We build and hire out attachments for scrap yards, and customers with 12 to 15 t excavators keep asking for a magnet that also works on a yard crane.
Please design a round scrap-lifting electromagnet that fits the excavator's bucket pins and can also hang from a crane hook.

1. Lifting: it holds a 3,000 kg steel drop ball (900 mm across) with a pull of at least twice the ball's weight when hot. It picks up at least 110 kg of loose cuttings a lift.
2. Supply: 220 V DC from the machine's generator, 5 kW at most. The existing cabinet does the switching, discharge and release.
3. Duty: switched on half the time through a shift, in air up to 40 °C.
4. Excavator: two 65 mm pins at 387 mm centres, with 250 mm clear width for arm and link. Play on the pins is 0.5 mm at most.
5. Crane: it hangs level, with no more than 1.3 m from the working face to the hook.
6. Size and mass: 900 mm across at most, to work inside bins; 700 kg at most, ready to lift.
7. Strength: either way of hanging carries magnet and ball, with 1.5 times that load below yield.
8. Yard use: rain and hosing (IP56), blows from scrap, and a 2,500 V insulation test.
9. Cable: H07BN4-F 3G4, 12.7 to 16.2 mm over the sheath. A tug must not reach the connections, and the yard must be able to change it with hand tools.
10. Volume and price: 200 a year, for the middle of the market. Buyers compare prices, but a burnt-out magnet costs us the customer.
11. Making: we have a general fabrication and machine shop with cutting, forming, welding, machining, painting and an electrical winding bay. Local suppliers offer castings, forgings, heat treatment, rubber, plastics, lifting gear and standard parts.

The designer's answer:

## What the magnet has to hold

The ball weighs 3,000 × 9.81 = 29.4 kN, so the hot pull must reach 59 kN. With 700 kg of magnet, the suspension carries 3,700 × 9.81 = 36.3 kN; I design for 37 kN. Loose cuttings touch at points with air between them, so they call for ampere-turns as well as steel.

Heat sets the size of the coil. Aluminium or copper gains about half its resistance between cold and 150 °C, and the pull falls with the current.

## A pot with two poles

The case is an upturned steel pot: a core in the middle, a shell round it and a top plate over both. Flux leaves the core's 250 mm pole, crosses the scrap and returns through a 780/700 mm outer ring. The top plate is 800 mm across and the body 230 mm high.

| Choice | Taken | Alternative, and why it loses |
|---|---|---|
| Case | Welded plate and bar | A steel casting needs a pattern, and its seats must still be machined. A judgement at 200 a year, not costed |
| Winding | Aluminium, about 70 kg | Copper of equal resistance weighs about 140 kg. That takes 620 kg to 690 kg, against a limit of 700, and costs more |
| Coil | Two sections in series | In a single winding, the inner lead must cross 184 mm of coil face and needs extra height |
| Closing plate | Stainless 304 | 20 mm of mild steel round the pole would shunt 2π × 125 × 20 mm² × 2 T = 0.031 Wb from pole to pole |
| Coil space | Resin inside a sponge lining | Resin filled solid leaves the hot coil no room to grow, and it pushes on the closing welds |

The top plate is 25 mm thick, with a 600 × 20 mm yoke plate under it. Where flux spreads from the 280 mm core, the two give 2π × 140 × 45 = 39,600 mm²; the top plate alone would give 22,000. This is still the narrowest part of the path, and I accept it to save weight. At 2.1 T it passes 0.083 Wb. By Φ²/2μ₀A that alone pulls 56 kN at the centre pole and 30 kN at the ring on a flat plate; flux that closes through the coil space adds to it. On the ball I estimate 65 kN hot, which must be tested.

A shallow dish in the centre pole lets the ball bed on a ring instead of a point.

## Ampere-turns, and the heat they cost

Each section has 1,079 turns of 4.25 × 1.9 mm glass-covered wire. The mean turn is π × 475 mm, so 2,158 turns take about 3,220 m, or 11.8 Ω cold. That gives 220/11.8 = 18.6 A, 4.1 kW and 40,200 ampere-turns. At 150 °C the resistance is about 17.9 Ω: 12.3 A and 26,500 ampere-turns. At half duty the average heat is 220 × 12.3 × 0.5 = 1.35 kW. Shed from about 1.55 m² of case at some 13 W/m²K, that puts the steel 67 K above the air, or at 107 °C on a 40 °C day.

The sections are wound outward from a crossover in the middle disc's notch, so both leads start at the outside. The coil is bedded against the yoke plate to shed heat.

## Room for a hot coil to grow

The resin gels at 80 °C. With the winding at 150 °C, its 330 mm radius grows 330 × 23×10⁻⁶ × 70 = 0.53 mm, more than the cooler case. A 3 mm silicone sponge liner in the shell takes this up, and a 5 mm pad on the closing plate takes the growth in height. The resin bonds the coil to the top but touches neither shell nor closing plate. The sponge must conduct heat, since it lies in the path to the case. No such grade is in the model yet; it must be chosen and its conductivity put through the heat sum.

## Blows from below

The poles stand 20 mm below the closing plate and meet ground and scrap first. The plate rests on two steel seats: 9.9 mm of the shell's edge and 12 mm of the core's shoulder. Between it and the coil's lower disc lie 5 mm of sponge and 3 mm of resin.

## Two ways to hang

Two 20 mm cheeks stand 250 mm apart on a 25 mm base, with 65.3 mm bores at 387 mm centres. If one pin takes everything, each cheek carries 18.5 kN. At the narrowest 36.4 mm beside the bore, that is 18,500/(2 × 36.4 × 20) = 13 MPa. With the magnet curled up, link and arm pull against each other and the pins carry more than the weight; cheeks and welds have still to be calculated for that. Gussets take side loads. Collars on one cheek take a bolt that locks each pin.

For the crane, three equal chain legs on lugs 120° apart keep it level. Each leg leans about 24° and carries 37/(3 × cos 24°) = 13.5 kN; I size its pin for 14.7 kN. The 27.5 mm chain pin then sees 14,700 × 65/4 N·mm in bending, or 117 MPa. A leg has six links, and when taut it just clears the cheeks. With five it would lean further in and pass about 20 mm nearer to their top edges, so it would foul them.

The top plate may reach 107 °C and would burn a bare hand at the chain pins. Each cheek's outer face therefore carries a 100 mm hot-surface sign, glued on with silicone, and the sling is handled in heat-proof gloves.

## Getting the cable in alive

A steel box on the top plate covers the hole through which the leads rise. The gland sits inside it, out of the scrap's way. Outside, a saddle squeezes a rubber sleeve round the cable, and a guard stands 5 mm higher than the lid bolts. The earth core is the longest, so it would tear off last.

## Materials and processes

| Pieces | Material | Process, and what it asks |
|---|---|---|
| Top and yoke plates | S235 | Flame-cut; small holes drilled |
| Shell, pole ring | S235 | Rolled and seam-welded; ledges for fillet welds |
| Core | S235 | Turned from bar; flat end, so no air gap |
| Closing plate | Stainless 304 | Laser-cut; austenitic filler |
| Base, cheeks, gussets, lugs | S355 | Thermally cut; pin holes bored before welding |
| Pin collars | S355 | Turned from hollow bar, cross-drilled |
| Chain pins | 42CrMo4 | Turned, hardened and tempered |
| Box, outlet, clamp pad | S235 | Sawn or turned; walls that hold threads |
| Guard, saddle, lid | S235 | Laser-cut; guard and saddle bent, the saddle's holes clear of its bends |
| Hub tube, discs, terminal board | PPS-GF40 | Sawn, routed or milled |
| Pad, liner | Silicone sponge | Cut from sheet |
| Gasket, sleeve | EPDM | Cut from sheet and tube |

Bought: winding wire, resin, a certified 5 t sling, gland, vent plug, terminals, hot-surface signs, cable and fasteners.

## Closing it in the right order

1. Weld the yoke plate to the top plate, the core to the yoke plate and the shell to the top plate; dress the shell's edge level with the core's shoulder.
2. Weld the bracket and lugs on dummy pins, then box, clamp pad and guard.
3. Turn the case over, line the shell, lower the baked coil into wet resin and cure.
4. Fit the closing plate with its pad, draw the pole ring tight round it, and weld in short cool runs that spare the sponge.
5. Leak-test, dry, draw resin in through the box by vacuum at the vent, cure and plug.
6. Wire up, clamp the cable, close the lid, glue on the signs and pin on the sling.

## Check against the brief

| Target | Verdict |
|---|---|
| 59 kN on the ball, hot | To be tested; estimate 65 kN |
| 110 kg of cuttings | To be tested |
| 220 V, 5 kW | Met by calculation: 4.1 kW cold, less when hot |
| Half duty at 40 °C | To be tested; estimated hottest turn 169 °C, against 180 °C for class H |
| Excavator pins | Met: 387 mm centres, 250 mm gap, 0.3 mm play |
| Level, 1.3 m to the hook | Met: three equal legs, about 1.17 m |
| 900 mm, 700 kg | Met: 800 mm, 620 kg |
| 1.5 times load below yield | To be tested; hanging straight, the cheek (1.5 × 13 = 20 MPa against 345) and chain pin (1.5 × 117 = 176 MPa against about 750) pass, but the curled position must be calculated, and welds and top plate need a proof load |
| IP56, 2,500 V, blows | To be tested |
| Cable range, tug, hand tools | Missed: the top plate is too hot for the cable. Range met at the gland, which takes 9 to 17 mm; the sleeve's grip on the thinnest and thickest cable, tug and cable change to be tested |
| 200 a year, middle-market price | Not costed; shop hours and unit cost must be worked out before release |

Weak spots, some of them still open:
- Half duty is the limit; longer duty overheats the winding. Nothing in the model prevents it, so the buyer must be asked whether the cabinet can limit the on-time.
- The bracket fits one pin spacing, and narrower arms need spacers.
- The sling must be laid clear or unpinned before the excavator's arm goes between the cheeks. A holder for a sling laid clear has yet to be designed.
- Taut chains clear the cheeks by only about 3 mm. That is too little for chains that swing: the cheeks' top edges must be cut lower there.
- Spanner room at the terminal nuts is tight; the box must give more when it moves to the cheek.
- A potted coil can't be repaired in the yard.

Also to change before release, and not yet in the model that follows:
- The top plate may reach 107 °C, and the box and clamp welded to it little less, so the 90 °C cable's rubber would harden there, crack and bare 220 V. The cable must be clamped, connected and parked up on a cheek's outer face, clear of the pins and taut chains and guarded from scrap, and its temperature there tested. Still to be worked out are the box's place on the cheek and a sealed, guarded way up to it for the coil's leads.

design.py (build123d, millimetres) builds the pieces and their assembly, and ends with product, the parts list, where each made piece names the folder of its shop programs. Its other words: bodies: what moves as one, the first standing still; joins: how the copies of a body hold; joints: a tree, each at 0 in the pose drawn; cables: drawn only; order: each copy with the way it comes from, and how far; show: about six seconds of the product at work; set: formed after fitting; slack: loose by nature, but captive; in_place: wound, tied or threaded where it sits; carries: the load of its use; yearly: how many are made in a year; spec: the ratings, loads, sizes and flows of such a product; turn: leaves its place by turning.

FILE: design.py
"""Round scrap-lifting electromagnet, 800 mm, 220 V DC, with excavator bracket and three-leg chain sling."""
from math import cos, radians, sin

from build123d import *


# Case
TOP_D, TOP_T, TOP = 800, 25, 230
RING_D, RING_BAR = 780, 40
SHELL_D, SEAM_GAP, SEAM_ANGLE = 750, 2, -61  # the seam weld fills this gap and seals it
SHELL_T = 35  # it reaches 10 mm in past the pole ring, as the bottom plate's outer seat
YOKE_D, YOKE_T, YOKE_WELD = 600, 20, 10  # widens the flux path over the core
CORE_D, POLE_D, LEAD_IN = 280, 250, 2  # the shoulder over the centre pole is the bottom plate's inner seat
DISH_D, DISH_FLAT, DISH_DEPTH = 120, 50, 4  # a drop ball beds in the pole's face
BOTTOM_T, BOTTOM_BORE, WELD_GAP, WELD_CHAMFER = 20, POLE_D + 2, 0.1, 10
VENT, VENT_D, PLUG_L = (0, 325), 16, 10  # for the leak test and the vacuum pump, across from the filling hole
ROOF = TOP - TOP_T
SHELL_H, SHELL_BORE = ROOF - RING_BAR, SHELL_D - 2 * SHELL_T
CORE_H = ROOF - YOKE_T

# Coil: two sections in series, wound outward from the crossover in opposite hands, so that their fields add.
# Each has 83 layers of 13 turns of flat aluminium wire, 4.55 x 2.2 over its glass covering, which parts turns and layers.
# 3,220 m give 11.8 ohms cold: 18.6 A and 40,200 ampere-turns at 220 V; it pulls 160 kN on a slab and 79 kN on a 3 t ball.
# At 50% duty in air of 40 C the winding averages 150 C, with 169 C at its hottest, and still pulls 65 kN on the ball.
# Breaker, contactor and discharge resistor are in the excavator's cabinet.
WIRE_W, WIRE_T = 4.25, 1.9  # bare
HUB_D, HUB_T, DISC_T, COIL_D, COIL_H = CORE_D + 12, 5, 3, 660, 64
DISC_BORE, CROSSOVER_L, CROSSOVER_W = HUB_D + 0.4, 32, 8  # the wire changes sections in a notch of the middle disc
HUB_BORE, HUB_H = HUB_D - 2 * HUB_T, 2 * COIL_H + 3 * DISC_T
DISC_Z = [CORE_H - HUB_H + k * (COIL_H + DISC_T) for k in range(3)]  # the coil lies against the yoke plate, 8 mm clear of the bottom plate
# Hot, coil and resin outgrow the case by 0.3 mm in height and 0.5 mm in radius. Sponge on the bottom plate and in the shell
# takes that up at 0.1 MPa or less, so the plate's seal welds carry 11 kN and the winding is not squeezed.
EXPANSION_T, LINER_T = 5, 3  # the pad and the liner
LINER_BORE = SHELL_BORE - 2 * LINER_T

# Bracket; heights count from the top of its base
BASE_L, BASE_W, BASE_T = 480, 390, 25
DECK = TOP + BASE_T
CHEEK_T, CHEEK_GAP = 20, 250
CHEEK_CORNERS = [(-210, 0, 0), (167, 0, 0), (573, 475, 96), (28, 219, 450), (-235, 250, 74)]  # x, height, radius
BORE_D, BORES = 65.3, [(-152, 167), (232, 215)]  # for the 65 mm arm pin and link pin of a 12 to 15 t excavator, with play for the welding jig
WINDOW_X, WINDOW_W, WINDOW_SILL, WINDOW_TOP = -12, 96, 22, 110
COLLAR_L, LOCK_D = 30, 13  # cross hole for the pin's M12 locking bolt
COLLAR_D = 100
GUSSET_T, GUSSET_H, GUSSET_FOOT, GUSSET_TIP, GUSSET_X = 15, 146, 40, 12, (-82, 128)
SIGN_L, SIGN_T, SIGN_AT = 100, 1, (-154, 16)  # warns of the hot top plate, from each cheek's outer face

# Sling
LUG_ANGLES, LUG_RADIUS = (300, 60, 180), 318
LUG_T, LUG_GAP, LUG_FOOT, LUG_R, PIN_H, LUG_HOLE = 25, 40, 96, 38, 56, 28
PIN_D, PIN_L, HEAD_D, HEAD_T, PIN_CHAMFER = 27.5, 108, 38, 6, 1.5
COTTER_HOLE, COTTER_D, COTTER_AT, CENTRE_D = 6.3, 5.8, 96, 4
LINK_BAR, LINK_L, LINK_W = 20, 130, 50  # length and width inside
MASTER_BAR, MASTER_L, MASTER_W = 26, 180, 100  # DIN 5688-3 size 26
BUTT_L, BUTT_SWELL = 5, 0.4  # a link's trimmed weld
LEG = 6  # links in a leg, so that it clears the cheeks when taut
LUG_SPAN = LUG_GAP + 2 * LUG_T
PIN_FLOAT = COTTER_AT - COTTER_D / 2 - LUG_SPAN
# The stowed links: centre, rotation, the point and axis that each swings about, and its swing at four stages of hoisting
SLING = [
    # near leg
    ((141, -256, 306), (92, -48, -18), (163, -281, 309), (63, 64, -3), (39, 34, 27, 51)),
    ((81, -219, 389), (13, 54, -20), (148, -222, 288), (-64, -51, -32), (0, 10, 0, 32)),
    ((25, -170, 483), (52, -5, -74), (23, -180, 444), (11, -61, 66), (33, 31, 29, 34)),
    ((39, -98, 492), (-49, -19, -92), (46, -154, 532), (68, -60, 1), (30, 98, 94, 112)),
    ((41, -77, 426), (-90, 18, -162), (80, -39, 411), (-50, -35, -66), (33, 66, 78, 88)),
    ((-74, -48, 408), (3, -16, -9), (8, -53, 440), (-54, 71, -20), (-1, 32, 33, 47)),
    # far leg
    ((139, 267, 316), (68, 48, -53), (182, 249, 284), (59, 68, -2), (0, 10, 7, 24)),
    ((73, 243, 419), (-25, 41, 36), (110, 260, 383), (-77, -4, 44), (46, 48, 35, 48)),
    ((29, 173, 491), (-34, -11, 88), (27, 234, 467), (-53, -73, 3), (54, 61, 46, 63)),
    ((1, 99, 470), (58, -4, -90), (10, 136, 526), (-60, 61, 26), (0, 50, 72, 98)),
    ((60, 39, 387), (-46, 41, 177), (10, 80, 405), (22, 35, -79), (37, 34, 38, 72)),
    ((88, 7, 371), (4, 26, 3), (131, 3, 356), (37, -26, 78), (14, 49, 82, 143)),
    # left leg
    ((-282, -3, 289), (-78, 1, -20), (-338, 4, 292), (-8, -89, 7), (22, 42, 44, 48)),
    ((-180, -12, 299), (-20, -3, 2), (-222, -64, 335), (53, -51, -52), (0, 21, 22, 27)),
    ((-65, 13, 306), (-73, -23, -170), (-72, -34, 297), (-58, -44, -54), (17, 11, 20, 23)),
    ((47, 63, 292), (36, 18, 16), (1, 67, 292), (-9, 2, 88), (11, -3, -1, 12)),
    ((105, 52, 297), (-28, -7, 56), (124, 86, 279), (-17, 53, 72), (65, 119, 132, 129)),
    ((53, -3, 342), (-16, 43, 25), (61, -32, 270), (72, 13, 52), (0, 23, 18, 45)),
    # master link
    ((-28, -23, 421), (-85, -12, -115), (-65, -17, 382), (49, -78, 8), (23, 17, -1, 23)),
]

# Terminal box; its x runs through the outlet
BOX = Location((-141, -271, TOP), (0, 0, -20))
BOX_D, BOX_WALL, BOX_H = 127, 14, 84
LID_D, LID_T, LID_TURN, LID_BOLTS = 133, 6, 47, 3
GASKET_D, GASKET_T, SEAT_D, SEAT_DEPTH = 122, 3, 123, 2.3  # the lid lands on the rim round the gasket's seat
BOLT_CIRCLE, BOX_BORE = BOX_D - BOX_WALL, BOX_D - 2 * BOX_WALL
M6, M6_CORE, M6_CLEAR, M8, M8_CORE, M8_CLEAR = 6, 5, 6.6, 8, 6.8, 9
TAP_DEPTH, DRILL_DEPTH, FINE_PITCH = 14, 19, 1.5
FILL, FILL_D = (14, -21), 24  # the resin goes in here, and the coil's leads come out
BOARD = BOX * Pos(-11, 0) * Rot(Z=90)
BOARD_L, BOARD_W, BOARD_T = 80, 30, 25
POCKET_L, POCKET_W, POCKET_H = 22, 13.2, 12  # holds a stud's head by its flats
STUDS = [(-13, 0), (13, 0)]
BOARD_SCREWS = [(-33, 0), (33, 0)]
EARTH, TAG_SPLAY = (28, 27), 35
WASHER_T, LOCK6_T, LOCK8_T, NUT_H, TAG_T, TAG_L, BARREL_Z = 1.6, 0.7, 0.8, 6.8, 1, 22, 3.7

# Cable, outlet and clamp
CABLE_D, CORE_WIRE = 16, 4.5  # H07BN4-F 3G4, for 90 C; gland and clamp take its whole range of 12.7 to 16.2
OUTLET_HOLE, OUTLET_D, OUTLET_L, OUTLET_BORE, OUTLET_CHAMFER = 32, 31.8, 37, 19, 1
MOUTH_R = 3  # so that the outlet doesn't chafe the cable
GLAND_D, GLAND_THREAD, GLAND_H, GLAND_FLATS = 25, 8, 29, 29  # M25 x 1.5 to EN 62444, inside the box, out of the scrap's way
OUTLET_X, OUTLET_TAP, OUTLET_CORE = 44, 11, 16  # its inner face, and the depths of thread and core hole
CLAMP = Pos(10, -299, TOP)
PAD_L, PAD_W, PAD_T = 40, 66, 25
SADDLE_W, SADDLE_T, SADDLE_R, SADDLE_HOLES = 25, 2, 12, 48
CLAMP_H = 22
SLEEVE_D, SLEEVE_L, SLEEVE_SHIFT = 26, 42, -8  # rubber tube of 50 Shore A that the saddle squeezes round the cable; it is drawn free
SLEEVE_BORE = 14  # it stretches over the thicker cables
CABLE_H, SADDLE_AXIS = PAD_T + CLAMP_H / 2, CLAMP_H - SADDLE_R

# Guard
GUARD_T, GUARD_H, GUARD_FLAT, GUARD_BEND, GUARD_R = 8, 100, 135, 17, 16
GUARD_RADIUS, GUARD_TURN = 377, -7

UP = (Align.CENTER, Align.CENTER, Align.MIN)


def polar(radius, angle):
    return radius * cos(radians(angle)), radius * sin(radians(angle))


def in_box(x, y, z=0):
    return (BOX * Pos(x, y, z)).position


def on_board(x, y, z=0):
    return (BOARD * Pos(x, y, z)).position


def tapped_hole(d, core):
    CounterBoreHole(core / 2, d / 2, TAP_DEPTH, DRILL_DEPTH)


def ring(outer, inner, height):
    with BuildPart() as part:
        with BuildSketch():
            Circle(outer / 2)
            Circle(inner / 2, mode=Mode.SUBTRACT)
        extrude(amount=height)
    return part.part


def oval(bar, length, width):
    """A chain link; it is butt-welded in the middle of one straight."""
    with BuildPart() as part:
        with BuildSketch(mode=Mode.PRIVATE) as centre:
            SlotOverall(length + bar, width + bar)
        with BuildSketch(Plane.YZ), Locations(((width + bar) / 2, 0)):
            Circle(bar / 2)
        sweep(path=centre.wire())
        with Locations((0, (width + bar) / 2)):
            Cylinder(bar / 2 + BUTT_SWELL, BUTT_L, rotation=(0, 90, 0))
    return part.part


def make_top_plate():
    with BuildPart() as part:
        Cylinder(TOP_D / 2, TOP_T, align=UP)
        with Locations(in_box(*FILL, -ROOF)):
            Hole(FILL_D / 2)
        with Locations(VENT):
            Hole(VENT_D / 2)
        with Locations(*[on_board(*at, -ROOF) for at in BOARD_SCREWS]):
            tapped_hole(M6, M6_CORE)
        with Locations(in_box(*EARTH, -ROOF)):
            tapped_hole(M8, M8_CORE)
    return part.part


def make_yoke_plate():
    with BuildPart() as part:
        Cylinder(YOKE_D / 2, YOKE_T, align=UP)
    return part.part


def make_core():
    with BuildPart() as part:
        with Locations((0, 0, RING_BAR)):
            Cylinder(CORE_D / 2, CORE_H - RING_BAR, align=UP)
        chamfer(part.faces().sort_by(Axis.Z)[-1].edge(), WELD_CHAMFER)  # its weld lies flush, inside the hub tube
        chamfer(part.faces().sort_by(Axis.Z)[0].edge(), LEAD_IN)
        Cylinder(POLE_D / 2, RING_BAR, align=UP)
        Cone(DISH_D / 2, DISH_FLAT / 2, DISH_DEPTH, align=UP, mode=Mode.SUBTRACT)
    return part.part


def make_shell():
    with BuildPart() as part:
        with BuildSketch():
            Circle(SHELL_D / 2)
            Circle(SHELL_BORE / 2, mode=Mode.SUBTRACT)
            Rectangle(SHELL_D, SEAM_GAP, align=(Align.MIN, Align.MAX), mode=Mode.SUBTRACT)
        extrude(amount=SHELL_H)
    return part.part


def make_pole_ring():
    return ring(RING_D, RING_D - 2 * RING_BAR, RING_BAR)


def make_bottom_plate():
    return ring(RING_D - 2 * (RING_BAR + WELD_GAP), BOTTOM_BORE, BOTTOM_T)


def make_hub_tube():
    return ring(HUB_D, HUB_BORE, HUB_H)


def make_insulating_disc():
    return ring(COIL_D, DISC_BORE, DISC_T)


def make_middle_disc():
    with BuildPart() as part:
        add(make_insulating_disc())
        with BuildSketch(), Locations((HUB_D / 2, 0)):
            SlotOverall(CROSSOVER_L, CROSSOVER_W, rotation=90)
        extrude(amount=DISC_T, mode=Mode.SUBTRACT)
    return part.part


def make_coil_section():
    return ring(COIL_D, HUB_D, COIL_H)


def make_expansion_pad():
    return ring(LINER_BORE, CORE_D, EXPANSION_T)


def make_expansion_liner():
    """A strip laid round the shell's bore; tape over its seam keeps the resin out."""
    with BuildPart() as part:
        add(ring(SHELL_BORE, LINER_BORE, SHELL_H))
        Box(SHELL_BORE, SEAM_GAP, SHELL_H, align=(Align.MIN, Align.MAX, Align.MIN), mode=Mode.SUBTRACT)
    return part.part


def make_potting():
    """It fills the case inside the sponge up to the box's floor, and seals the leads there; it touches neither shell nor bottom plate."""
    with BuildPart() as part:
        with Locations((0, 0, RING_BAR + EXPANSION_T)):
            add(ring(LINER_BORE, CORE_D, SHELL_H - EXPANSION_T))
        with Locations((0, 0, DISC_Z[0])):
            add(ring(COIL_D, HUB_BORE, HUB_H), mode=Mode.SUBTRACT)
        with Locations((0, 0, CORE_H)):
            Cone(YOKE_D / 2, YOKE_D / 2 + YOKE_WELD, YOKE_T, align=UP, mode=Mode.SUBTRACT)  # the yoke plate with its fillet weld
        with Locations(in_box(*FILL, -TOP_T)):
            Cylinder(FILL_D / 2, TOP_T, align=UP)
    return part.part


def make_vent_plug():
    with BuildPart() as part:
        Cylinder(VENT_D / 2, PLUG_L, align=UP)
        with Locations((0, 0, PLUG_L / 2)):
            add(hexagon(VENT_D / 2, PLUG_L / 2), mode=Mode.SUBTRACT)
    return part.part


def make_bracket_base():
    with BuildPart() as part:
        Box(BASE_L, BASE_W, BASE_T, align=UP)
    return part.part


def make_cheek():
    with BuildPart() as part:
        with BuildSketch() as outline:
            Polygon(*[corner[:2] for corner in CHEEK_CORNERS], align=None)
            for x, y, radius in CHEEK_CORNERS[2:]:
                fillet(outline.vertices().sort_by_distance((x, y, 0))[0], radius)
            with Locations(*BORES):
                Circle(BORE_D / 2, mode=Mode.SUBTRACT)
            spring_line = WINDOW_TOP - WINDOW_W / 2
            with Locations((WINDOW_X, spring_line)):
                Rectangle(WINDOW_W, spring_line - WINDOW_SILL, align=(Align.CENTER, Align.MAX), mode=Mode.SUBTRACT)
            with BuildLine():
                arch = CenterArc((WINDOW_X, spring_line), WINDOW_W / 2, 0, 180)
                Line(arch @ 0, arch @ 1)
            make_face(mode=Mode.SUBTRACT)
        extrude(amount=CHEEK_T)
    return part.part


def make_pin_collar():
    with BuildPart() as part:
        Cylinder(COLLAR_D / 2, COLLAR_L, align=UP)
        Hole(BORE_D / 2)
        with Locations(Plane.XZ.shift_origin((0, 0, COLLAR_L / 2))):
            Hole(LOCK_D / 2)
    return part.part


def make_gusset():
    with BuildPart() as part:
        with BuildSketch():
            Polygon((0, 0), (GUSSET_FOOT, 0), (GUSSET_TIP, GUSSET_H), (0, GUSSET_H), align=None)
        extrude(amount=GUSSET_T)
    return part.part


def make_hot_sign():
    with BuildPart() as part:
        with BuildSketch():
            Polygon((-SIGN_L / 2, 0), (SIGN_L / 2, 0), (0, SIGN_L * sin(radians(60))), align=None)
        extrude(amount=SIGN_T)
    return part.part


def make_chain_lug():
    with BuildPart() as part:
        with BuildSketch():
            with BuildLine():
                crown = CenterArc((0, PIN_H), LUG_R, 10, 160)
                Polyline(crown @ 1, (-LUG_FOOT / 2, 0), (LUG_FOOT / 2, 0), crown @ 0)
            make_face()
            with Locations((0, PIN_H)):
                Circle(LUG_HOLE / 2, mode=Mode.SUBTRACT)
        extrude(amount=LUG_T)
    return part.part


def make_chain_pin():
    with BuildPart() as part:
        Cylinder(PIN_D / 2, PIN_L, align=UP)
        with Locations((0, 0, -HEAD_T)):
            Cylinder(HEAD_D / 2, HEAD_T, align=UP)
        ends = part.faces().filter_by(Plane.XY).sort_by(Axis.Z)
        chamfer([ends[0].edge(), ends[-1].edge()], PIN_CHAMFER)
        with Locations(Plane.XZ.shift_origin((0, 0, COTTER_AT))):
            Hole(COTTER_HOLE / 2)
        with Locations((0, 0, PIN_L - CENTRE_D / 2)):
            Cone(0, CENTRE_D / 2, CENTRE_D / 2, align=UP, mode=Mode.SUBTRACT)
    return part.part


def make_split_pin():
    """ISO 1234, along y, with its legs opened."""
    with BuildPart() as part:
        with BuildSketch(Plane.XZ):
            Circle(COTTER_D / 2)
        extrude(amount=PIN_D / 2 + 3, both=True)
        with Locations((0, PIN_D / 2 + 6, 0)):
            Torus(4.2, 1.5)
        with Locations((0, -PIN_D / 2 - 2, 0)):
            Box(20, COTTER_D / 2, COTTER_D)
    return part.part


def make_chain_link():
    return oval(LINK_BAR, LINK_L, LINK_W)


def make_master_link():
    return oval(MASTER_BAR, MASTER_L, MASTER_W)


def make_terminal_box():
    with BuildPart() as part:
        add(ring(BOX_D, BOX_BORE, BOX_H))
        with Locations((0, 0, BOX_H - SEAT_DEPTH)):
            Cylinder(SEAT_D / 2, SEAT_DEPTH, align=UP, mode=Mode.SUBTRACT)
            with PolarLocations(BOLT_CIRCLE / 2, LID_BOLTS, LID_TURN):
                tapped_hole(M6, M6_CORE)
        with Locations(Plane.YZ.shift_origin((0, 0, CABLE_H)).offset(BOX_D / 2)):
            Hole(OUTLET_HOLE / 2, BOX_D / 2)
    return part.part


def make_lid():
    with BuildPart() as part:
        Cylinder(LID_D / 2, LID_T, align=UP)
        with PolarLocations(BOLT_CIRCLE / 2, LID_BOLTS, LID_TURN):
            Hole(M6_CLEAR / 2)
    return part.part


def make_gasket():
    with BuildPart() as part:
        with BuildSketch():
            Circle(GASKET_D / 2)
            Circle(BOX_BORE / 2, mode=Mode.SUBTRACT)
            with PolarLocations(BOLT_CIRCLE / 2 + M6_CLEAR / 2, LID_BOLTS, LID_TURN):
                SlotCenterToCenter(M6_CLEAR, M6_CLEAR, mode=Mode.SUBTRACT)  # notches round the bolts
        extrude(amount=GASKET_T)
    return part.part


def make_terminal_board():
    with BuildPart() as part:
        Box(BOARD_L, BOARD_W, BOARD_T, align=UP)
        with Locations(*BOARD_SCREWS):
            Hole(M6_CLEAR / 2)
        with Locations(*STUDS):
            Hole(M8_CLEAR / 2)
        with BuildSketch(), Locations(*STUDS):
            SlotOverall(POCKET_L, POCKET_W, rotation=90)
        extrude(amount=POCKET_H, mode=Mode.SUBTRACT)
    return part.part


def make_outlet():
    with BuildPart() as part:
        Cylinder(OUTLET_D / 2, OUTLET_L, align=UP)
        with Locations(-Plane.XY):
            CounterBoreHole((GLAND_D - FINE_PITCH) / 2, GLAND_D / 2, OUTLET_TAP, OUTLET_CORE)
        Hole(OUTLET_BORE / 2)
        mouth, rim = part.faces().sort_by(Axis.Z)[-1].edges().sort_by(SortBy.RADIUS)
        fillet(mouth, MOUTH_R)
        chamfer(rim, OUTLET_CHAMFER)
    return part.part


def make_clamp_sleeve():
    return ring(SLEEVE_D, SLEEVE_BORE, SLEEVE_L)


def make_clamp_pad():
    with BuildPart() as part:
        Box(PAD_L, PAD_W, PAD_T, align=UP)
        with Locations((0, 0, PAD_T)), GridLocations(0, SADDLE_HOLES, 1, 2):
            tapped_hole(M6, M6_CORE)
    return part.part


def make_saddle():
    r, t, axis = SADDLE_R, SADDLE_T, SADDLE_AXIS
    with BuildPart() as part:
        with BuildSketch(Plane.YZ) as section:
            with BuildLine():
                Polyline((r, axis), (r, 0), (PAD_W / 2, 0), (PAD_W / 2, t), (r + t, t), (r + t, axis))
                RadiusArc((r + t, axis), (0, axis + r + t), -r - t)
                Line((0, axis + r + t), (0, axis + r))
                RadiusArc((0, axis + r), (r, axis), r)
            make_face()
            fillet(section.vertices().sort_by_distance((r + t, t, 0))[0], t)
            fillet(section.vertices().sort_by_distance((r, 0, 0))[0], 2 * t)
            mirror(about=Plane.YZ)
        extrude(amount=SADDLE_W / 2, both=True)
        with GridLocations(0, SADDLE_HOLES, 1, 2):
            Hole(M6_CLEAR / 2)
    return part.part


def make_guard():
    """The inner face of its middle flat lies on y = 0."""
    x, y = polar(GUARD_FLAT, GUARD_BEND)
    with BuildPart() as part:
        with BuildSketch():
            with BuildLine():
                FilletPolyline((-GUARD_FLAT / 2 - x, y), (-GUARD_FLAT / 2, 0), (GUARD_FLAT / 2, 0), (GUARD_FLAT / 2 + x, y), radius=GUARD_R)
                offset(amount=GUARD_T, side=Side.RIGHT)
            make_face()
        extrude(amount=GUARD_H)
    return part.part


def hexagon(flats, height):
    with BuildPart() as part:
        with BuildSketch():
            RegularPolygon(flats / 2, 6, major_radius=False)
        extrude(amount=height)
    return part.part


def make_bolt(d, length, flats, head):
    with BuildPart() as part:
        add(hexagon(flats, head))
        Cylinder(d / 2, length, rotation=(180, 0, 0), align=UP)
    return part.part


def make_board_screw():
    with BuildPart() as part:
        Cylinder(5, 6, align=UP)
        Cylinder(M6 / 2, 35, rotation=(180, 0, 0), align=UP)
    return part.part


def make_nut():
    with BuildPart() as part:
        add(hexagon(13, NUT_H))
        Hole(M8 / 2)
    return part.part

def make_washer(outer, bore, thickness=WASHER_T):
    return ring(outer, bore, thickness)


def make_cable_gland():
    """Body, and the cap nut that closes its seal on the cable."""
    with BuildPart() as part:
        with Locations((0, 0, -GLAND_THREAD)):
            Cylinder(GLAND_D / 2, GLAND_THREAD + GLAND_H, align=UP)
        fillet(part.edges().sort_by(Axis.Z)[-1], 3)
        add(hexagon(GLAND_FLATS, 4))
        with Locations((0, 0, 10)):
            add(hexagon(GLAND_FLATS, 14))
        Hole(CABLE_D / 2)
    return part.part

def make_ring_terminal():
    with BuildPart() as part:
        with BuildSketch():
            Circle(7)
            Rectangle(TAG_L, 4, align=(Align.MIN, Align.CENTER))
            Circle(4.2, mode=Mode.SUBTRACT)
        extrude(amount=TAG_T)
        with BuildSketch(Plane.YZ.offset(TAG_L)), Locations((0, BARREL_Z)):
            Circle(3.5)
            Circle(CORE_WIRE / 2, mode=Mode.SUBTRACT)
        extrude(amount=-13)
    return part.part


STATIONS = [Rot(Z=angle) * Pos(LUG_RADIUS, 0, TOP) * Rot(X=90) for angle in LUG_ANGLES]  # z runs along the pin
PINS = [station * Pos(0, PIN_H, -LUG_SPAN / 2) for station in STATIONS]
OUTLET = BOX * Pos(OUTLET_X, 0, CABLE_H) * Rot(Y=90)
LID_SEATS = [BOX * Pos(Z=BOX_H + LID_T) * place for place in PolarLocations(BOLT_CIRCLE / 2, LID_BOLTS, LID_TURN)]
CLAMP_SEATS = [CLAMP * Pos(0, side * SADDLE_HOLES / 2, PAD_T + SADDLE_T) for side in (-1, 1)]
TAG_Z = BOARD_T + WASHER_T + NUT_H  # the tags are clamped between two nuts, so no laminate lies in the contact
LEAD_TAGS = [BOARD * Pos(*at, TAG_Z) * Rot(Z=side * TAG_SPLAY - 90) for at, side in zip(STUDS, (-1, 1))]
LOCK_Z = TAG_Z + 2 * TAG_T + WASHER_T
*LINKS, MASTER = [Location(centre, rotation) for centre, rotation, *_ in SLING]

if __name__ == "__main__":
    cheek, collar, gusset, lug, pin, link = make_cheek(), make_pin_collar(), make_gusset(), make_chain_lug(), make_chain_pin(), make_chain_link()
    disc, coil, split_pin, tag = make_insulating_disc(), make_coil_section(), make_split_pin(), make_ring_terminal()
    bolt, stud, screw = make_bolt(M6, 16, 10, 4), make_bolt(M8, 35, 13, 5.3), make_board_screw()
    nut, washer, board_washer = make_nut(), make_washer(16, 8.4), make_washer(12, 6.4)
    lock6, lock8 = make_washer(11, 6.4, LOCK6_T), make_washer(15, 8.4, LOCK8_T)
    assembly = Compound(children=[
        Pos(Z=ROOF) * make_top_plate(),  # Top plate-1
        Pos(Z=CORE_H) * make_yoke_plate(),  # Yoke plate-1
        Pos() * make_core(),  # Core-1
        Pos(Z=RING_BAR) * Rot(Z=SEAM_ANGLE) * make_shell(),  # Shell-1
        Pos() * make_pole_ring(),  # Pole ring-1
        Pos(Z=RING_BAR - BOTTOM_T) * make_bottom_plate(),  # Bottom plate-1
        Pos(Z=DISC_Z[0]) * make_hub_tube(),  # Hub tube-1
        *[Pos(Z=z) * disc for z in DISC_Z[::2]],  # Insulating disc
        Pos(Z=DISC_Z[1]) * make_middle_disc(),  # Middle disc-1
        *[Pos(Z=z + DISC_T) * coil for z in DISC_Z[:2]],  # Coil section
        Pos(Z=RING_BAR) * make_expansion_pad(),  # Expansion pad-1
        Pos(Z=RING_BAR) * make_expansion_liner(),  # Expansion liner-1
        Pos() * make_potting(),  # Potting-1
        Pos(*VENT, TOP - PLUG_L) * make_vent_plug(),  # Vent plug-1
        Pos(Z=TOP) * make_bracket_base(),  # Bracket base-1
        *[Pos(0, y, DECK) * Rot(X=90) * cheek for y in (-CHEEK_GAP / 2, CHEEK_GAP / 2 + CHEEK_T)],  # Cheek
        *[Pos(x, CHEEK_GAP / 2 + CHEEK_T, DECK + z) * Rot(X=-90) * collar for x, z in BORES],  # Pin collar
        *[Pos(x - side * GUSSET_T / 2, side * (CHEEK_GAP / 2 + CHEEK_T), DECK) * Rot(90, side * 90, 0) * gusset for side in (-1, 1) for x in GUSSET_X],  # Gusset
        *[Pos(SIGN_AT[0], side * (CHEEK_GAP / 2 + CHEEK_T), DECK + SIGN_AT[1]) * Rot(Z=90 + side * 90) * Rot(X=90) * make_hot_sign() for side in (-1, 1)],  # Hot sign
        *[station * Pos(Z=z) * lug for station in STATIONS for z in (-LUG_SPAN / 2, LUG_GAP / 2)],  # Chain lug
        *[place * pin for place in PINS],  # Chain pin
        *[place * Pos(Z=COTTER_AT) * split_pin for place in PINS],  # Split pin
        *[place * link for place in LINKS],  # Chain link
        MASTER * make_master_link(),  # Master link-1
        Rot(Z=GUARD_TURN) * Pos(0, -GUARD_RADIUS, TOP) * make_guard(),  # Guard-1
        BOX * make_terminal_box(),  # Terminal box-1
        BOX * Pos(Z=BOX_H - SEAT_DEPTH) * make_gasket(),  # Gasket-1
        BOX * Pos(Z=BOX_H) * make_lid(),  # Lid-1
        *[seat * lock6 for seat in LID_SEATS + CLAMP_SEATS],  # Outer lock washer
        *[seat * Pos(Z=LOCK6_T) * bolt for seat in LID_SEATS],  # Lid bolt
        BOARD * make_terminal_board(),  # Terminal board-1
        *[BOARD * Pos(*at, BOARD_T) * board_washer for at in BOARD_SCREWS],  # Board washer
        *[BOARD * Pos(*at, BOARD_T + WASHER_T) * lock6 for at in BOARD_SCREWS],  # Board lock washer
        *[BOARD * Pos(*at, BOARD_T + WASHER_T + LOCK6_T) * screw for at in BOARD_SCREWS],  # Board screw
        *[BOARD * Pos(*at, POCKET_H) * Rot(180, 0, 90) * stud for at in STUDS],  # Terminal stud
        *[BOARD * Pos(*at, z) * washer for z in (BOARD_T, LOCK_Z - WASHER_T) for at in STUDS],  # Washer
        *[BOARD * Pos(*at, LOCK_Z) * lock8 for at in STUDS],  # Stud lock washer
        *[BOARD * Pos(*at, z) * nut for z in (BOARD_T + WASHER_T, LOCK_Z + LOCK8_T) for at in STUDS],  # Nut
        *[place * tag for place in LEAD_TAGS + [BOARD * Pos(*at, TAG_Z + TAG_T) * Rot(Z=90) for at in STUDS]],  # Ring terminal
        BOX * Pos(EARTH) * Rot(Z=-90) * tag,  # Earth lug-1
        BOX * Pos(*EARTH, TAG_T) * lock8,  # Earth lock washer-1
        BOX * Pos(*EARTH, TAG_T + LOCK8_T) * make_bolt(M8, 12, 13, 5.3),  # Earth bolt-1
        OUTLET * make_outlet(),  # Outlet-1
        OUTLET * Rot(X=180) * make_cable_gland(),  # Cable gland-1
        CLAMP * make_clamp_pad(),  # Clamp pad-1
        CLAMP * Pos(SLEEVE_SHIFT - SLEEVE_L / 2, 0, CABLE_H) * Rot(Y=90) * make_clamp_sleeve(),  # Clamp sleeve-1
        CLAMP * Pos(Z=PAD_T) * make_saddle(),  # Saddle-1
        *[seat * Pos(Z=LOCK6_T) * make_bolt(M6, 12, 10, 4) for seat in CLAMP_SEATS],  # Clamp bolt
    ])


def copies(piece, *numbers):
    return [f"{piece}-{n}" for n in numbers]


def made(name, material, finish=None):
    return name, {"folder": name.lower().replace(" ", "_"), "material": material, "finish": finish or RED}


def fine_thread(d, length):
    return [{"male": True, "d": d, "pitch": FINE_PITCH, "from": [0, 0, 0], "to": [0, 0, length]}]


def put(way, travel, *names):
    return {"put": list(names), "from": list(way), "travel": travel}


def wire(d, finish, *stations):
    return {"d": d, "finish": finish, "through": [["magnet", list(at), list(way)] for at, way in stations]}


RED, CABLE_RED = "#d8232a paint", "#c8323a rubber"
S235, S355 = "mild steel S235", "structural steel S355"
LAMINATE = "PPS-GF40"
SPONGE = "silicone"
ABOVE, BELOW = (0, 0, 1), (0, 0, -1)
BX, BY = BOX.x_axis.direction, BOX.y_axis.direction
CABLE_END, CABLE_TIP = in_box(OUTLET_X - GLAND_H - 4, 0, CABLE_H), Vector(298, 240, TOP + CABLE_D / 2)
TAIL = Vector(polar(1, 128))
LOOP_Z, LOOP_R = TAG_Z + TAG_T + BARREL_Z, 10  # the live cores loop back over the studs
LEGS = ("near", "far", "left")
SWINGS = [f"{leg} link {n + 1}" for leg in LEGS for n in range(LEG)] + ["master link"]
HUNG_ON = [SWINGS[k - 1] if k % LEG else "magnet" for k in range(3 * LEG)] + [f"far link {LEG}"]
STAGES = [{name: (0, *row[-1])[k] for name, row in zip(SWINGS, SLING)} for k in range(5)]
LEAD_ANGLES, LEAD_R = (-118, -113), (COIL_D + LINER_BORE) / 4  # the leads rise between coil and liner
LEAD_WAYS = [[(in_box(FILL[0], FILL[1] - FILL_D / 4, z), ABOVE) for z in (-TOP_T, BOARD_T)],
             [*[(in_box(FILL[0], FILL[1] + FILL_D / 4, z), ABOVE) for z in (-TOP_T, 0)], (in_box(FILL[0], 0, 10), BY), (in_box(FILL[0], 30, BOARD_T), ABOVE)]]
CORES = list(zip(STUDS, ("brown rubber", "blue rubber")))

product = {
    "name": "Scrap-lifting electromagnet",
    "yearly": 200,
    "pieces": dict([
        *[made(name, S235) for name in ("Top plate", "Shell", "Guard", "Terminal box", "Lid", "Outlet", "Clamp pad", "Saddle")],
        *[made(name, S355) for name in ("Bracket base", "Cheek", "Pin collar", "Gusset", "Chain lug")],
        *[made(name, S235, "steel") for name in ("Yoke plate", "Core")],
        made("Pole ring", S235, "#3a3634 paint"),
        made("Bottom plate", "stainless steel 304", "stainless steel"),
        *[made(name, LAMINATE, "brown plastic") for name in ("Hub tube", "Insulating disc", "Middle disc", "Terminal board")],
        made("Gasket", "rubber EPDM", "black rubber"),
        made("Clamp sleeve", "rubber EPDM", CABLE_RED),
        made("Chain pin", "alloy steel 42CrMo4"),
        *[made(name, SPONGE, "green rubber") for name in ("Expansion pad", "Expansion liner")],
    ]) | {
        # wire and resin are bought: the maker winds it wet on the hub tube, bands it with glass tape and bakes it solid; it is drawn as a ring
        "Coil section": {"bought": f"glass-covered aluminium winding wire {WIRE_W} x {WIRE_T} mm with 2.5 kg of impregnating resin, class H, 1079 turns, 110 V 2050 W",
                         "material": "aluminium", "finish": "copper", "grams": 41800},
        "Potting": {"bought": "flexible quartz-filled epoxy potting resin, class H, gelled 4 h at 80 C and cured 12 h at 130 C",
                    "material": "epoxy resin", "finish": "black plastic", "grams": 6700},
        **{name: {"bought": "welded three-leg sling of long-link chain, grade 80, WLL 5 t, proof-loaded and certified", "material": "alloy steel", "finish": RED}
           for name in ("Chain link", "Master link")},
        "Vent plug": {"bought": "taper screw plug DIN 906 M16 x 1.5", "material": "steel", "finish": RED, "threads": fine_thread(VENT_D, PLUG_L)},
        "Cable gland": {"bought": "cable gland M25 x 1.5 with O-ring, for 9 to 17 mm, IP68", "material": "brass", "finish": "nickel", "threads": fine_thread(GLAND_D, -GLAND_THREAD)},
        "Split pin": {"bought": "split pin ISO 1234 6.3 x 40", "material": "steel", "finish": RED, "set": True},
        "Hot sign": {"bought": "triangular aluminium hot-surface sign ISO 7010 W017, 100 mm side", "material": "aluminium", "finish": "#f2c21b paint"},
        "Lid bolt": {"bought": "ISO4017 M6x16", "finish": RED},
        "Clamp bolt": {"bought": "ISO4017 M6x12", "finish": RED},
        "Board screw": {"bought": "ISO4762 M6x35"},
        "Earth bolt": {"bought": "ISO4017 M8x12"},
        "Terminal stud": {"bought": "ISO4017 M8x35", "material": "brass", "finish": "brass"},
        "Nut": {"bought": "ISO4032 M8", "material": "brass", "finish": "brass"},
        "Washer": {"bought": "ISO7089 M8", "material": "brass", "finish": "brass"},
        "Board washer": {"bought": "ISO7089 M6"},
        **{f"{name} lock washer": {"bought": f"serrated lock washer DIN 6798 {size}", "material": "steel", "finish": finish}
           for name, size, finish in (("Outer", "M6", RED), ("Board", "M6", "zinc steel"), ("Stud", "M8", "zinc steel"), ("Earth", "M8", "zinc steel"))},
        **{name: {"bought": "insulated crimp ring terminal DIN 46237 8-6", "material": "copper", "finish": "copper"} for name in ("Ring terminal", "Earth lug")},
    },
    "bodies": {"magnet": ["Top plate-1"], **{name: [copy] for name, copy in zip(SWINGS, copies("Chain link", *range(1, 3 * LEG + 1)) + ["Master link-1"])},
               **{f"{leg} pin": [f"Chain pin-{n}", f"Split pin-{n}"] for n, leg in enumerate(LEGS, 1)}},
    "joints": [{"name": name, "type": "hinge", "on": parent, "moves": name, "at": at, "axis": Vector(axis).normalized(), "slack": True}
               for name, parent, (_, _, at, axis, _) in zip(SWINGS, HUNG_ON, SLING)]
              + [{"name": f"{leg} pin", "type": "turn-slide", "on": "magnet", "moves": f"{leg} pin", "at": place.position, "axis": place.z_axis.direction,
                  "range": {"slide": [-PIN_FLOAT, 0], "turn": [-180, 180]}} for leg, place in zip(LEGS, PINS)],  # it floats between its head and its split pin
    "show": [{"move": STAGES[k], "seconds": seconds, "steady": True}
             for k, seconds in ((1, 0.7), (2, 0.7), (3, 0.6), (4, 0.7), (4, 0.8), (3, 0.7), (2, 0.6), (1, 0.7), (0, 0.7))],
    "joins": [  # MAG welds, continuous but for the stitches on the guard; their beads are left off
        *[[name, "Top plate-1", "weld"] for name in ("Yoke plate-1", "Shell-1", "Bracket base-1", "Guard-1", "Terminal box-1", "Clamp pad-1", *copies("Chain lug", *range(1, 7)))],
        ["Core-1", "Yoke plate-1", "weld"], ["Pole ring-1", "Shell-1", "weld"],
        # 8 mm fillets from below, of austenitic filler; runs of 0.8 kJ/mm at most, cooled to 60 C between, keep the sponge under 180 C
        *[["Bottom plate-1", name, "weld"] for name in ("Pole ring-1", "Core-1")],
        *[[name, "Bracket base-1", "weld"] for name in copies("Cheek", 1, 2) + copies("Gusset", 1, 2, 3, 4)],
        *[[name, "Cheek-1", "weld"] for name in copies("Gusset", 1, 2)],
        *[[name, "Cheek-2", "weld"] for name in copies("Gusset", 3, 4) + copies("Pin collar", 1, 2)],
        ["Outlet-1", "Terminal box-1", "weld"],
        *[[name, "Hub tube-1", "glue"] for name in (*copies("Insulating disc", 1, 2), "Middle disc-1")],
        *[[name, "Hub tube-1", "linked"] for name in copies("Coil section", 1, 2)],  # wound on it
        ["Insulating disc-2", "Yoke plate-1", "glue"],
        ["Expansion pad-1", "Bottom plate-1", "glue"], ["Expansion liner-1", "Shell-1", "glue"],  # by their silicone adhesive backing
        *[[f"Hot sign-{n}", f"Cheek-{n}", "glue"] for n in (1, 2)],  # with silicone adhesive, on the finished paint
        *[["Potting-1", name, "glue"] for name in ("Top plate-1", "Insulating disc-1")],  # the resin bonds the coil to the case
    ],
    "order": [
        {"put": ["Top plate-1"]},
        put(BELOW, 30, "Yoke plate-1"), put(BELOW, 30, "Core-1"), put(BELOW, 200, "Shell-1"),  # the shell's edge is then dressed level with the core's shoulder
        # cheeks, collars and lugs come bored to size; dummy pins through them keep the holes in line while they are welded
        {"group": "bracket", "steps": [
            {"put": ["Bracket base-1"]}, put(ABOVE, 30, *copies("Cheek", 1, 2)),
            put((0, 1, 0), 30, *copies("Pin collar", 1, 2)), put(ABOVE, 320, *copies("Gusset", 1, 2, 3, 4))]},
        put(ABOVE, 30, "@bracket"), put(ABOVE, 320, *copies("Chain lug", *range(1, 7))),
        {"group": "box", "steps": [{"put": ["Terminal box-1"]}, put(BX, 40, "Outlet-1")]},
        put(ABOVE, 120, "@box"), put(ABOVE, 120, "Clamp pad-1"), put(ABOVE, 120, "Guard-1"),
        put(BELOW, 200, "Expansion liner-1"),
        {"group": "coil", "steps": [
            {"put": ["Hub tube-1"]}, put(ABOVE, 90, "Middle disc-1"), put(ABOVE, 20, "Insulating disc-2"), put(BELOW, 20, "Insulating disc-1"),
            {"put": copies("Coil section", 1, 2), "in_place": "wound"}]},
        put(BELOW, 200, "@coil"),  # the case lies upside down: the coil is lowered on glass tapes into a bed of resin on the yoke plate, and that is cured
        {"group": "bottom", "steps": [{"put": ["Bottom plate-1"]}, put(ABOVE, 20, "Expansion pad-1")]},
        put(BELOW, 50, "@bottom"),
        put(BELOW, 50, "Pole ring-1"),  # it goes on open, and is drawn tight round the bottom plate before its ends are welded
        {"put": ["Potting-1"], "in_place": "poured"},  # upright, leak-tested and dried hot; vacuum at the vent draws the resin in from the box; it is cured with the vent open
        put(ABOVE, 30, "Vent plug-1"),
        {"put": ["Cable gland-1"], "path": [list(BX * -12), [0, 0, 100]]},  # the cable is threaded in loose, and the cap nut then tightened from above
        {"group": "board", "steps": [
            {"put": ["Terminal board-1"]}, put(BELOW, 50, *copies("Terminal stud", 1, 2)),
            put(ABOVE, 30, *copies("Washer", 1, 2)), put(ABOVE, 30, *copies("Nut", 1, 2))]},
        put(ABOVE, 100, "@board"), *[put(ABOVE, 100, *copies(name, 1, 2)) for name in ("Board washer", "Board lock washer", "Board screw")],
        {"put": ["Earth lug-1"], "path": [list(BY * 12 - BX * 14), [0, 0, 100]]}, put(ABOVE, 100, "Earth lock washer-1"), put(ABOVE, 100, "Earth bolt-1"),
        put(ABOVE, 100, *copies("Ring terminal", 1, 2)), put(ABOVE, 100, *copies("Ring terminal", 3, 4)),
        put(ABOVE, 100, *copies("Washer", 3, 4)), put(ABOVE, 100, *copies("Stud lock washer", 1, 2)), put(ABOVE, 100, *copies("Nut", 3, 4)),
        put(ABOVE, 80, "Clamp sleeve-1"), put(ABOVE, 80, "Saddle-1"), put(ABOVE, 80, *copies("Outer lock washer", 4, 5)), put(ABOVE, 80, *copies("Clamp bolt", 1, 2)),
        put(ABOVE, 30, "Gasket-1"), put(ABOVE, 30, "Lid-1"), put(ABOVE, 30, *copies("Outer lock washer", 1, 2, 3)), put(ABOVE, 30, *copies("Lid bolt", 1, 2, 3)),
        put((0, -1, 0), 30, "Hot sign-1"), put((0, 1, 0), 30, "Hot sign-2"),
        put(ABOVE, 350, "Master link-1", *copies("Chain link", *range(1, 3 * LEG + 1))),
        *[put(-place.z_axis.direction, 115, f"Chain pin-{n}") for n, place in enumerate(PINS, 1)],
        put(ABOVE, 50, *copies("Split pin", 1, 2, 3)),
    ],
    "cables": [
        wire(CABLE_D, CABLE_RED, (CABLE_END, BX), (in_box(OUTLET_X + OUTLET_L, 0, CABLE_H), BX),
             *[((CLAMP * Pos(SLEEVE_SHIFT + side * SLEEVE_L / 2, 0, CABLE_H)).position, (1, 0, 0)) for side in (-1, 1)],
             ((160, -340, 300), (1, 0, 0)), ((299, -230, 260), (0.4, 1, -0.3)), ((350, -20, CABLE_TIP.Z), (0, 1, 0)), (CABLE_TIP, TAIL)),
        *[wire(CORE_WIRE, "black rubber", (CABLE_TIP, TAIL), (CABLE_TIP + TAIL * 55 + Vector(spread, 0, -5), TAIL)) for spread in (-10, 0, 10)],  # the cable runs on for metres to its plug
        # its two live cores go to the studs; the earth core is the longest, so that it would be the last to tear off
        *[wire(CORE_WIRE, colour, (CABLE_END, -BX), (on_board(x / 3, -12, LOOP_Z + LOOP_R), Vector(ABOVE) - BX), (on_board(x, TAG_L, LOOP_Z + 2 * LOOP_R), -BX),
               (on_board(x, TAG_L + LOOP_R, LOOP_Z + LOOP_R), BELOW), (on_board(x, TAG_L, LOOP_Z), BX)) for (x, _), colour in CORES],
        wire(CORE_WIRE, "green rubber", (CABLE_END, -BX), (in_box(5, 0, 52), ABOVE), (in_box(18, -6, 70), BX - BY), (in_box(EARTH[0], -24, CABLE_H), BELOW),
             (in_box(EARTH[0], EARTH[1] - TAG_L, BARREL_Z), BY)),
        wire(WIRE_T, "copper", *[((HUB_D / 2 + WIRE_T, 0, DISC_Z[1] + z), ABOVE) for z in (0, DISC_T)]),  # the crossover between the sections
        # silicone leads rise through the resin to the studs; a bimetal sleeve crimps each to its section's outer end
        *[wire(CORE_WIRE, "white rubber", ((*polar(COIL_D / 2, angle), z + COIL_H / 2), (*polar(1, angle), 4)), ((*polar(LEAD_R, angle), CORE_H), ABOVE),
               *way, ((tag * Pos(TAG_L, 0, BARREL_Z)).position, -tag.x_axis.direction)) for angle, z, way, tag in zip(LEAD_ANGLES, DISC_Z, LEAD_WAYS, LEAD_TAGS)],
    ],
    "carries": [{"on": ["Core-1", "Pole ring-1"], "newtons": 29500}],  # a 3 t ball
    "spec": {"volts": 220, "watts": 4100, "ip": 56, "size": [TOP_D, TOP_D, None], "grams": 620000,
             "loads": [{"on": name, "newtons": 18500, "way": ABOVE} for name in copies("Cheek", 1, 2)]  # 3 t and its own weight, on the bracket
             + [{"on": name, "newtons": 14700, "way": ABOVE} for name in copies("Chain pin", 1, 2, 3)]},  # or on the sling; its legs slope inward
}
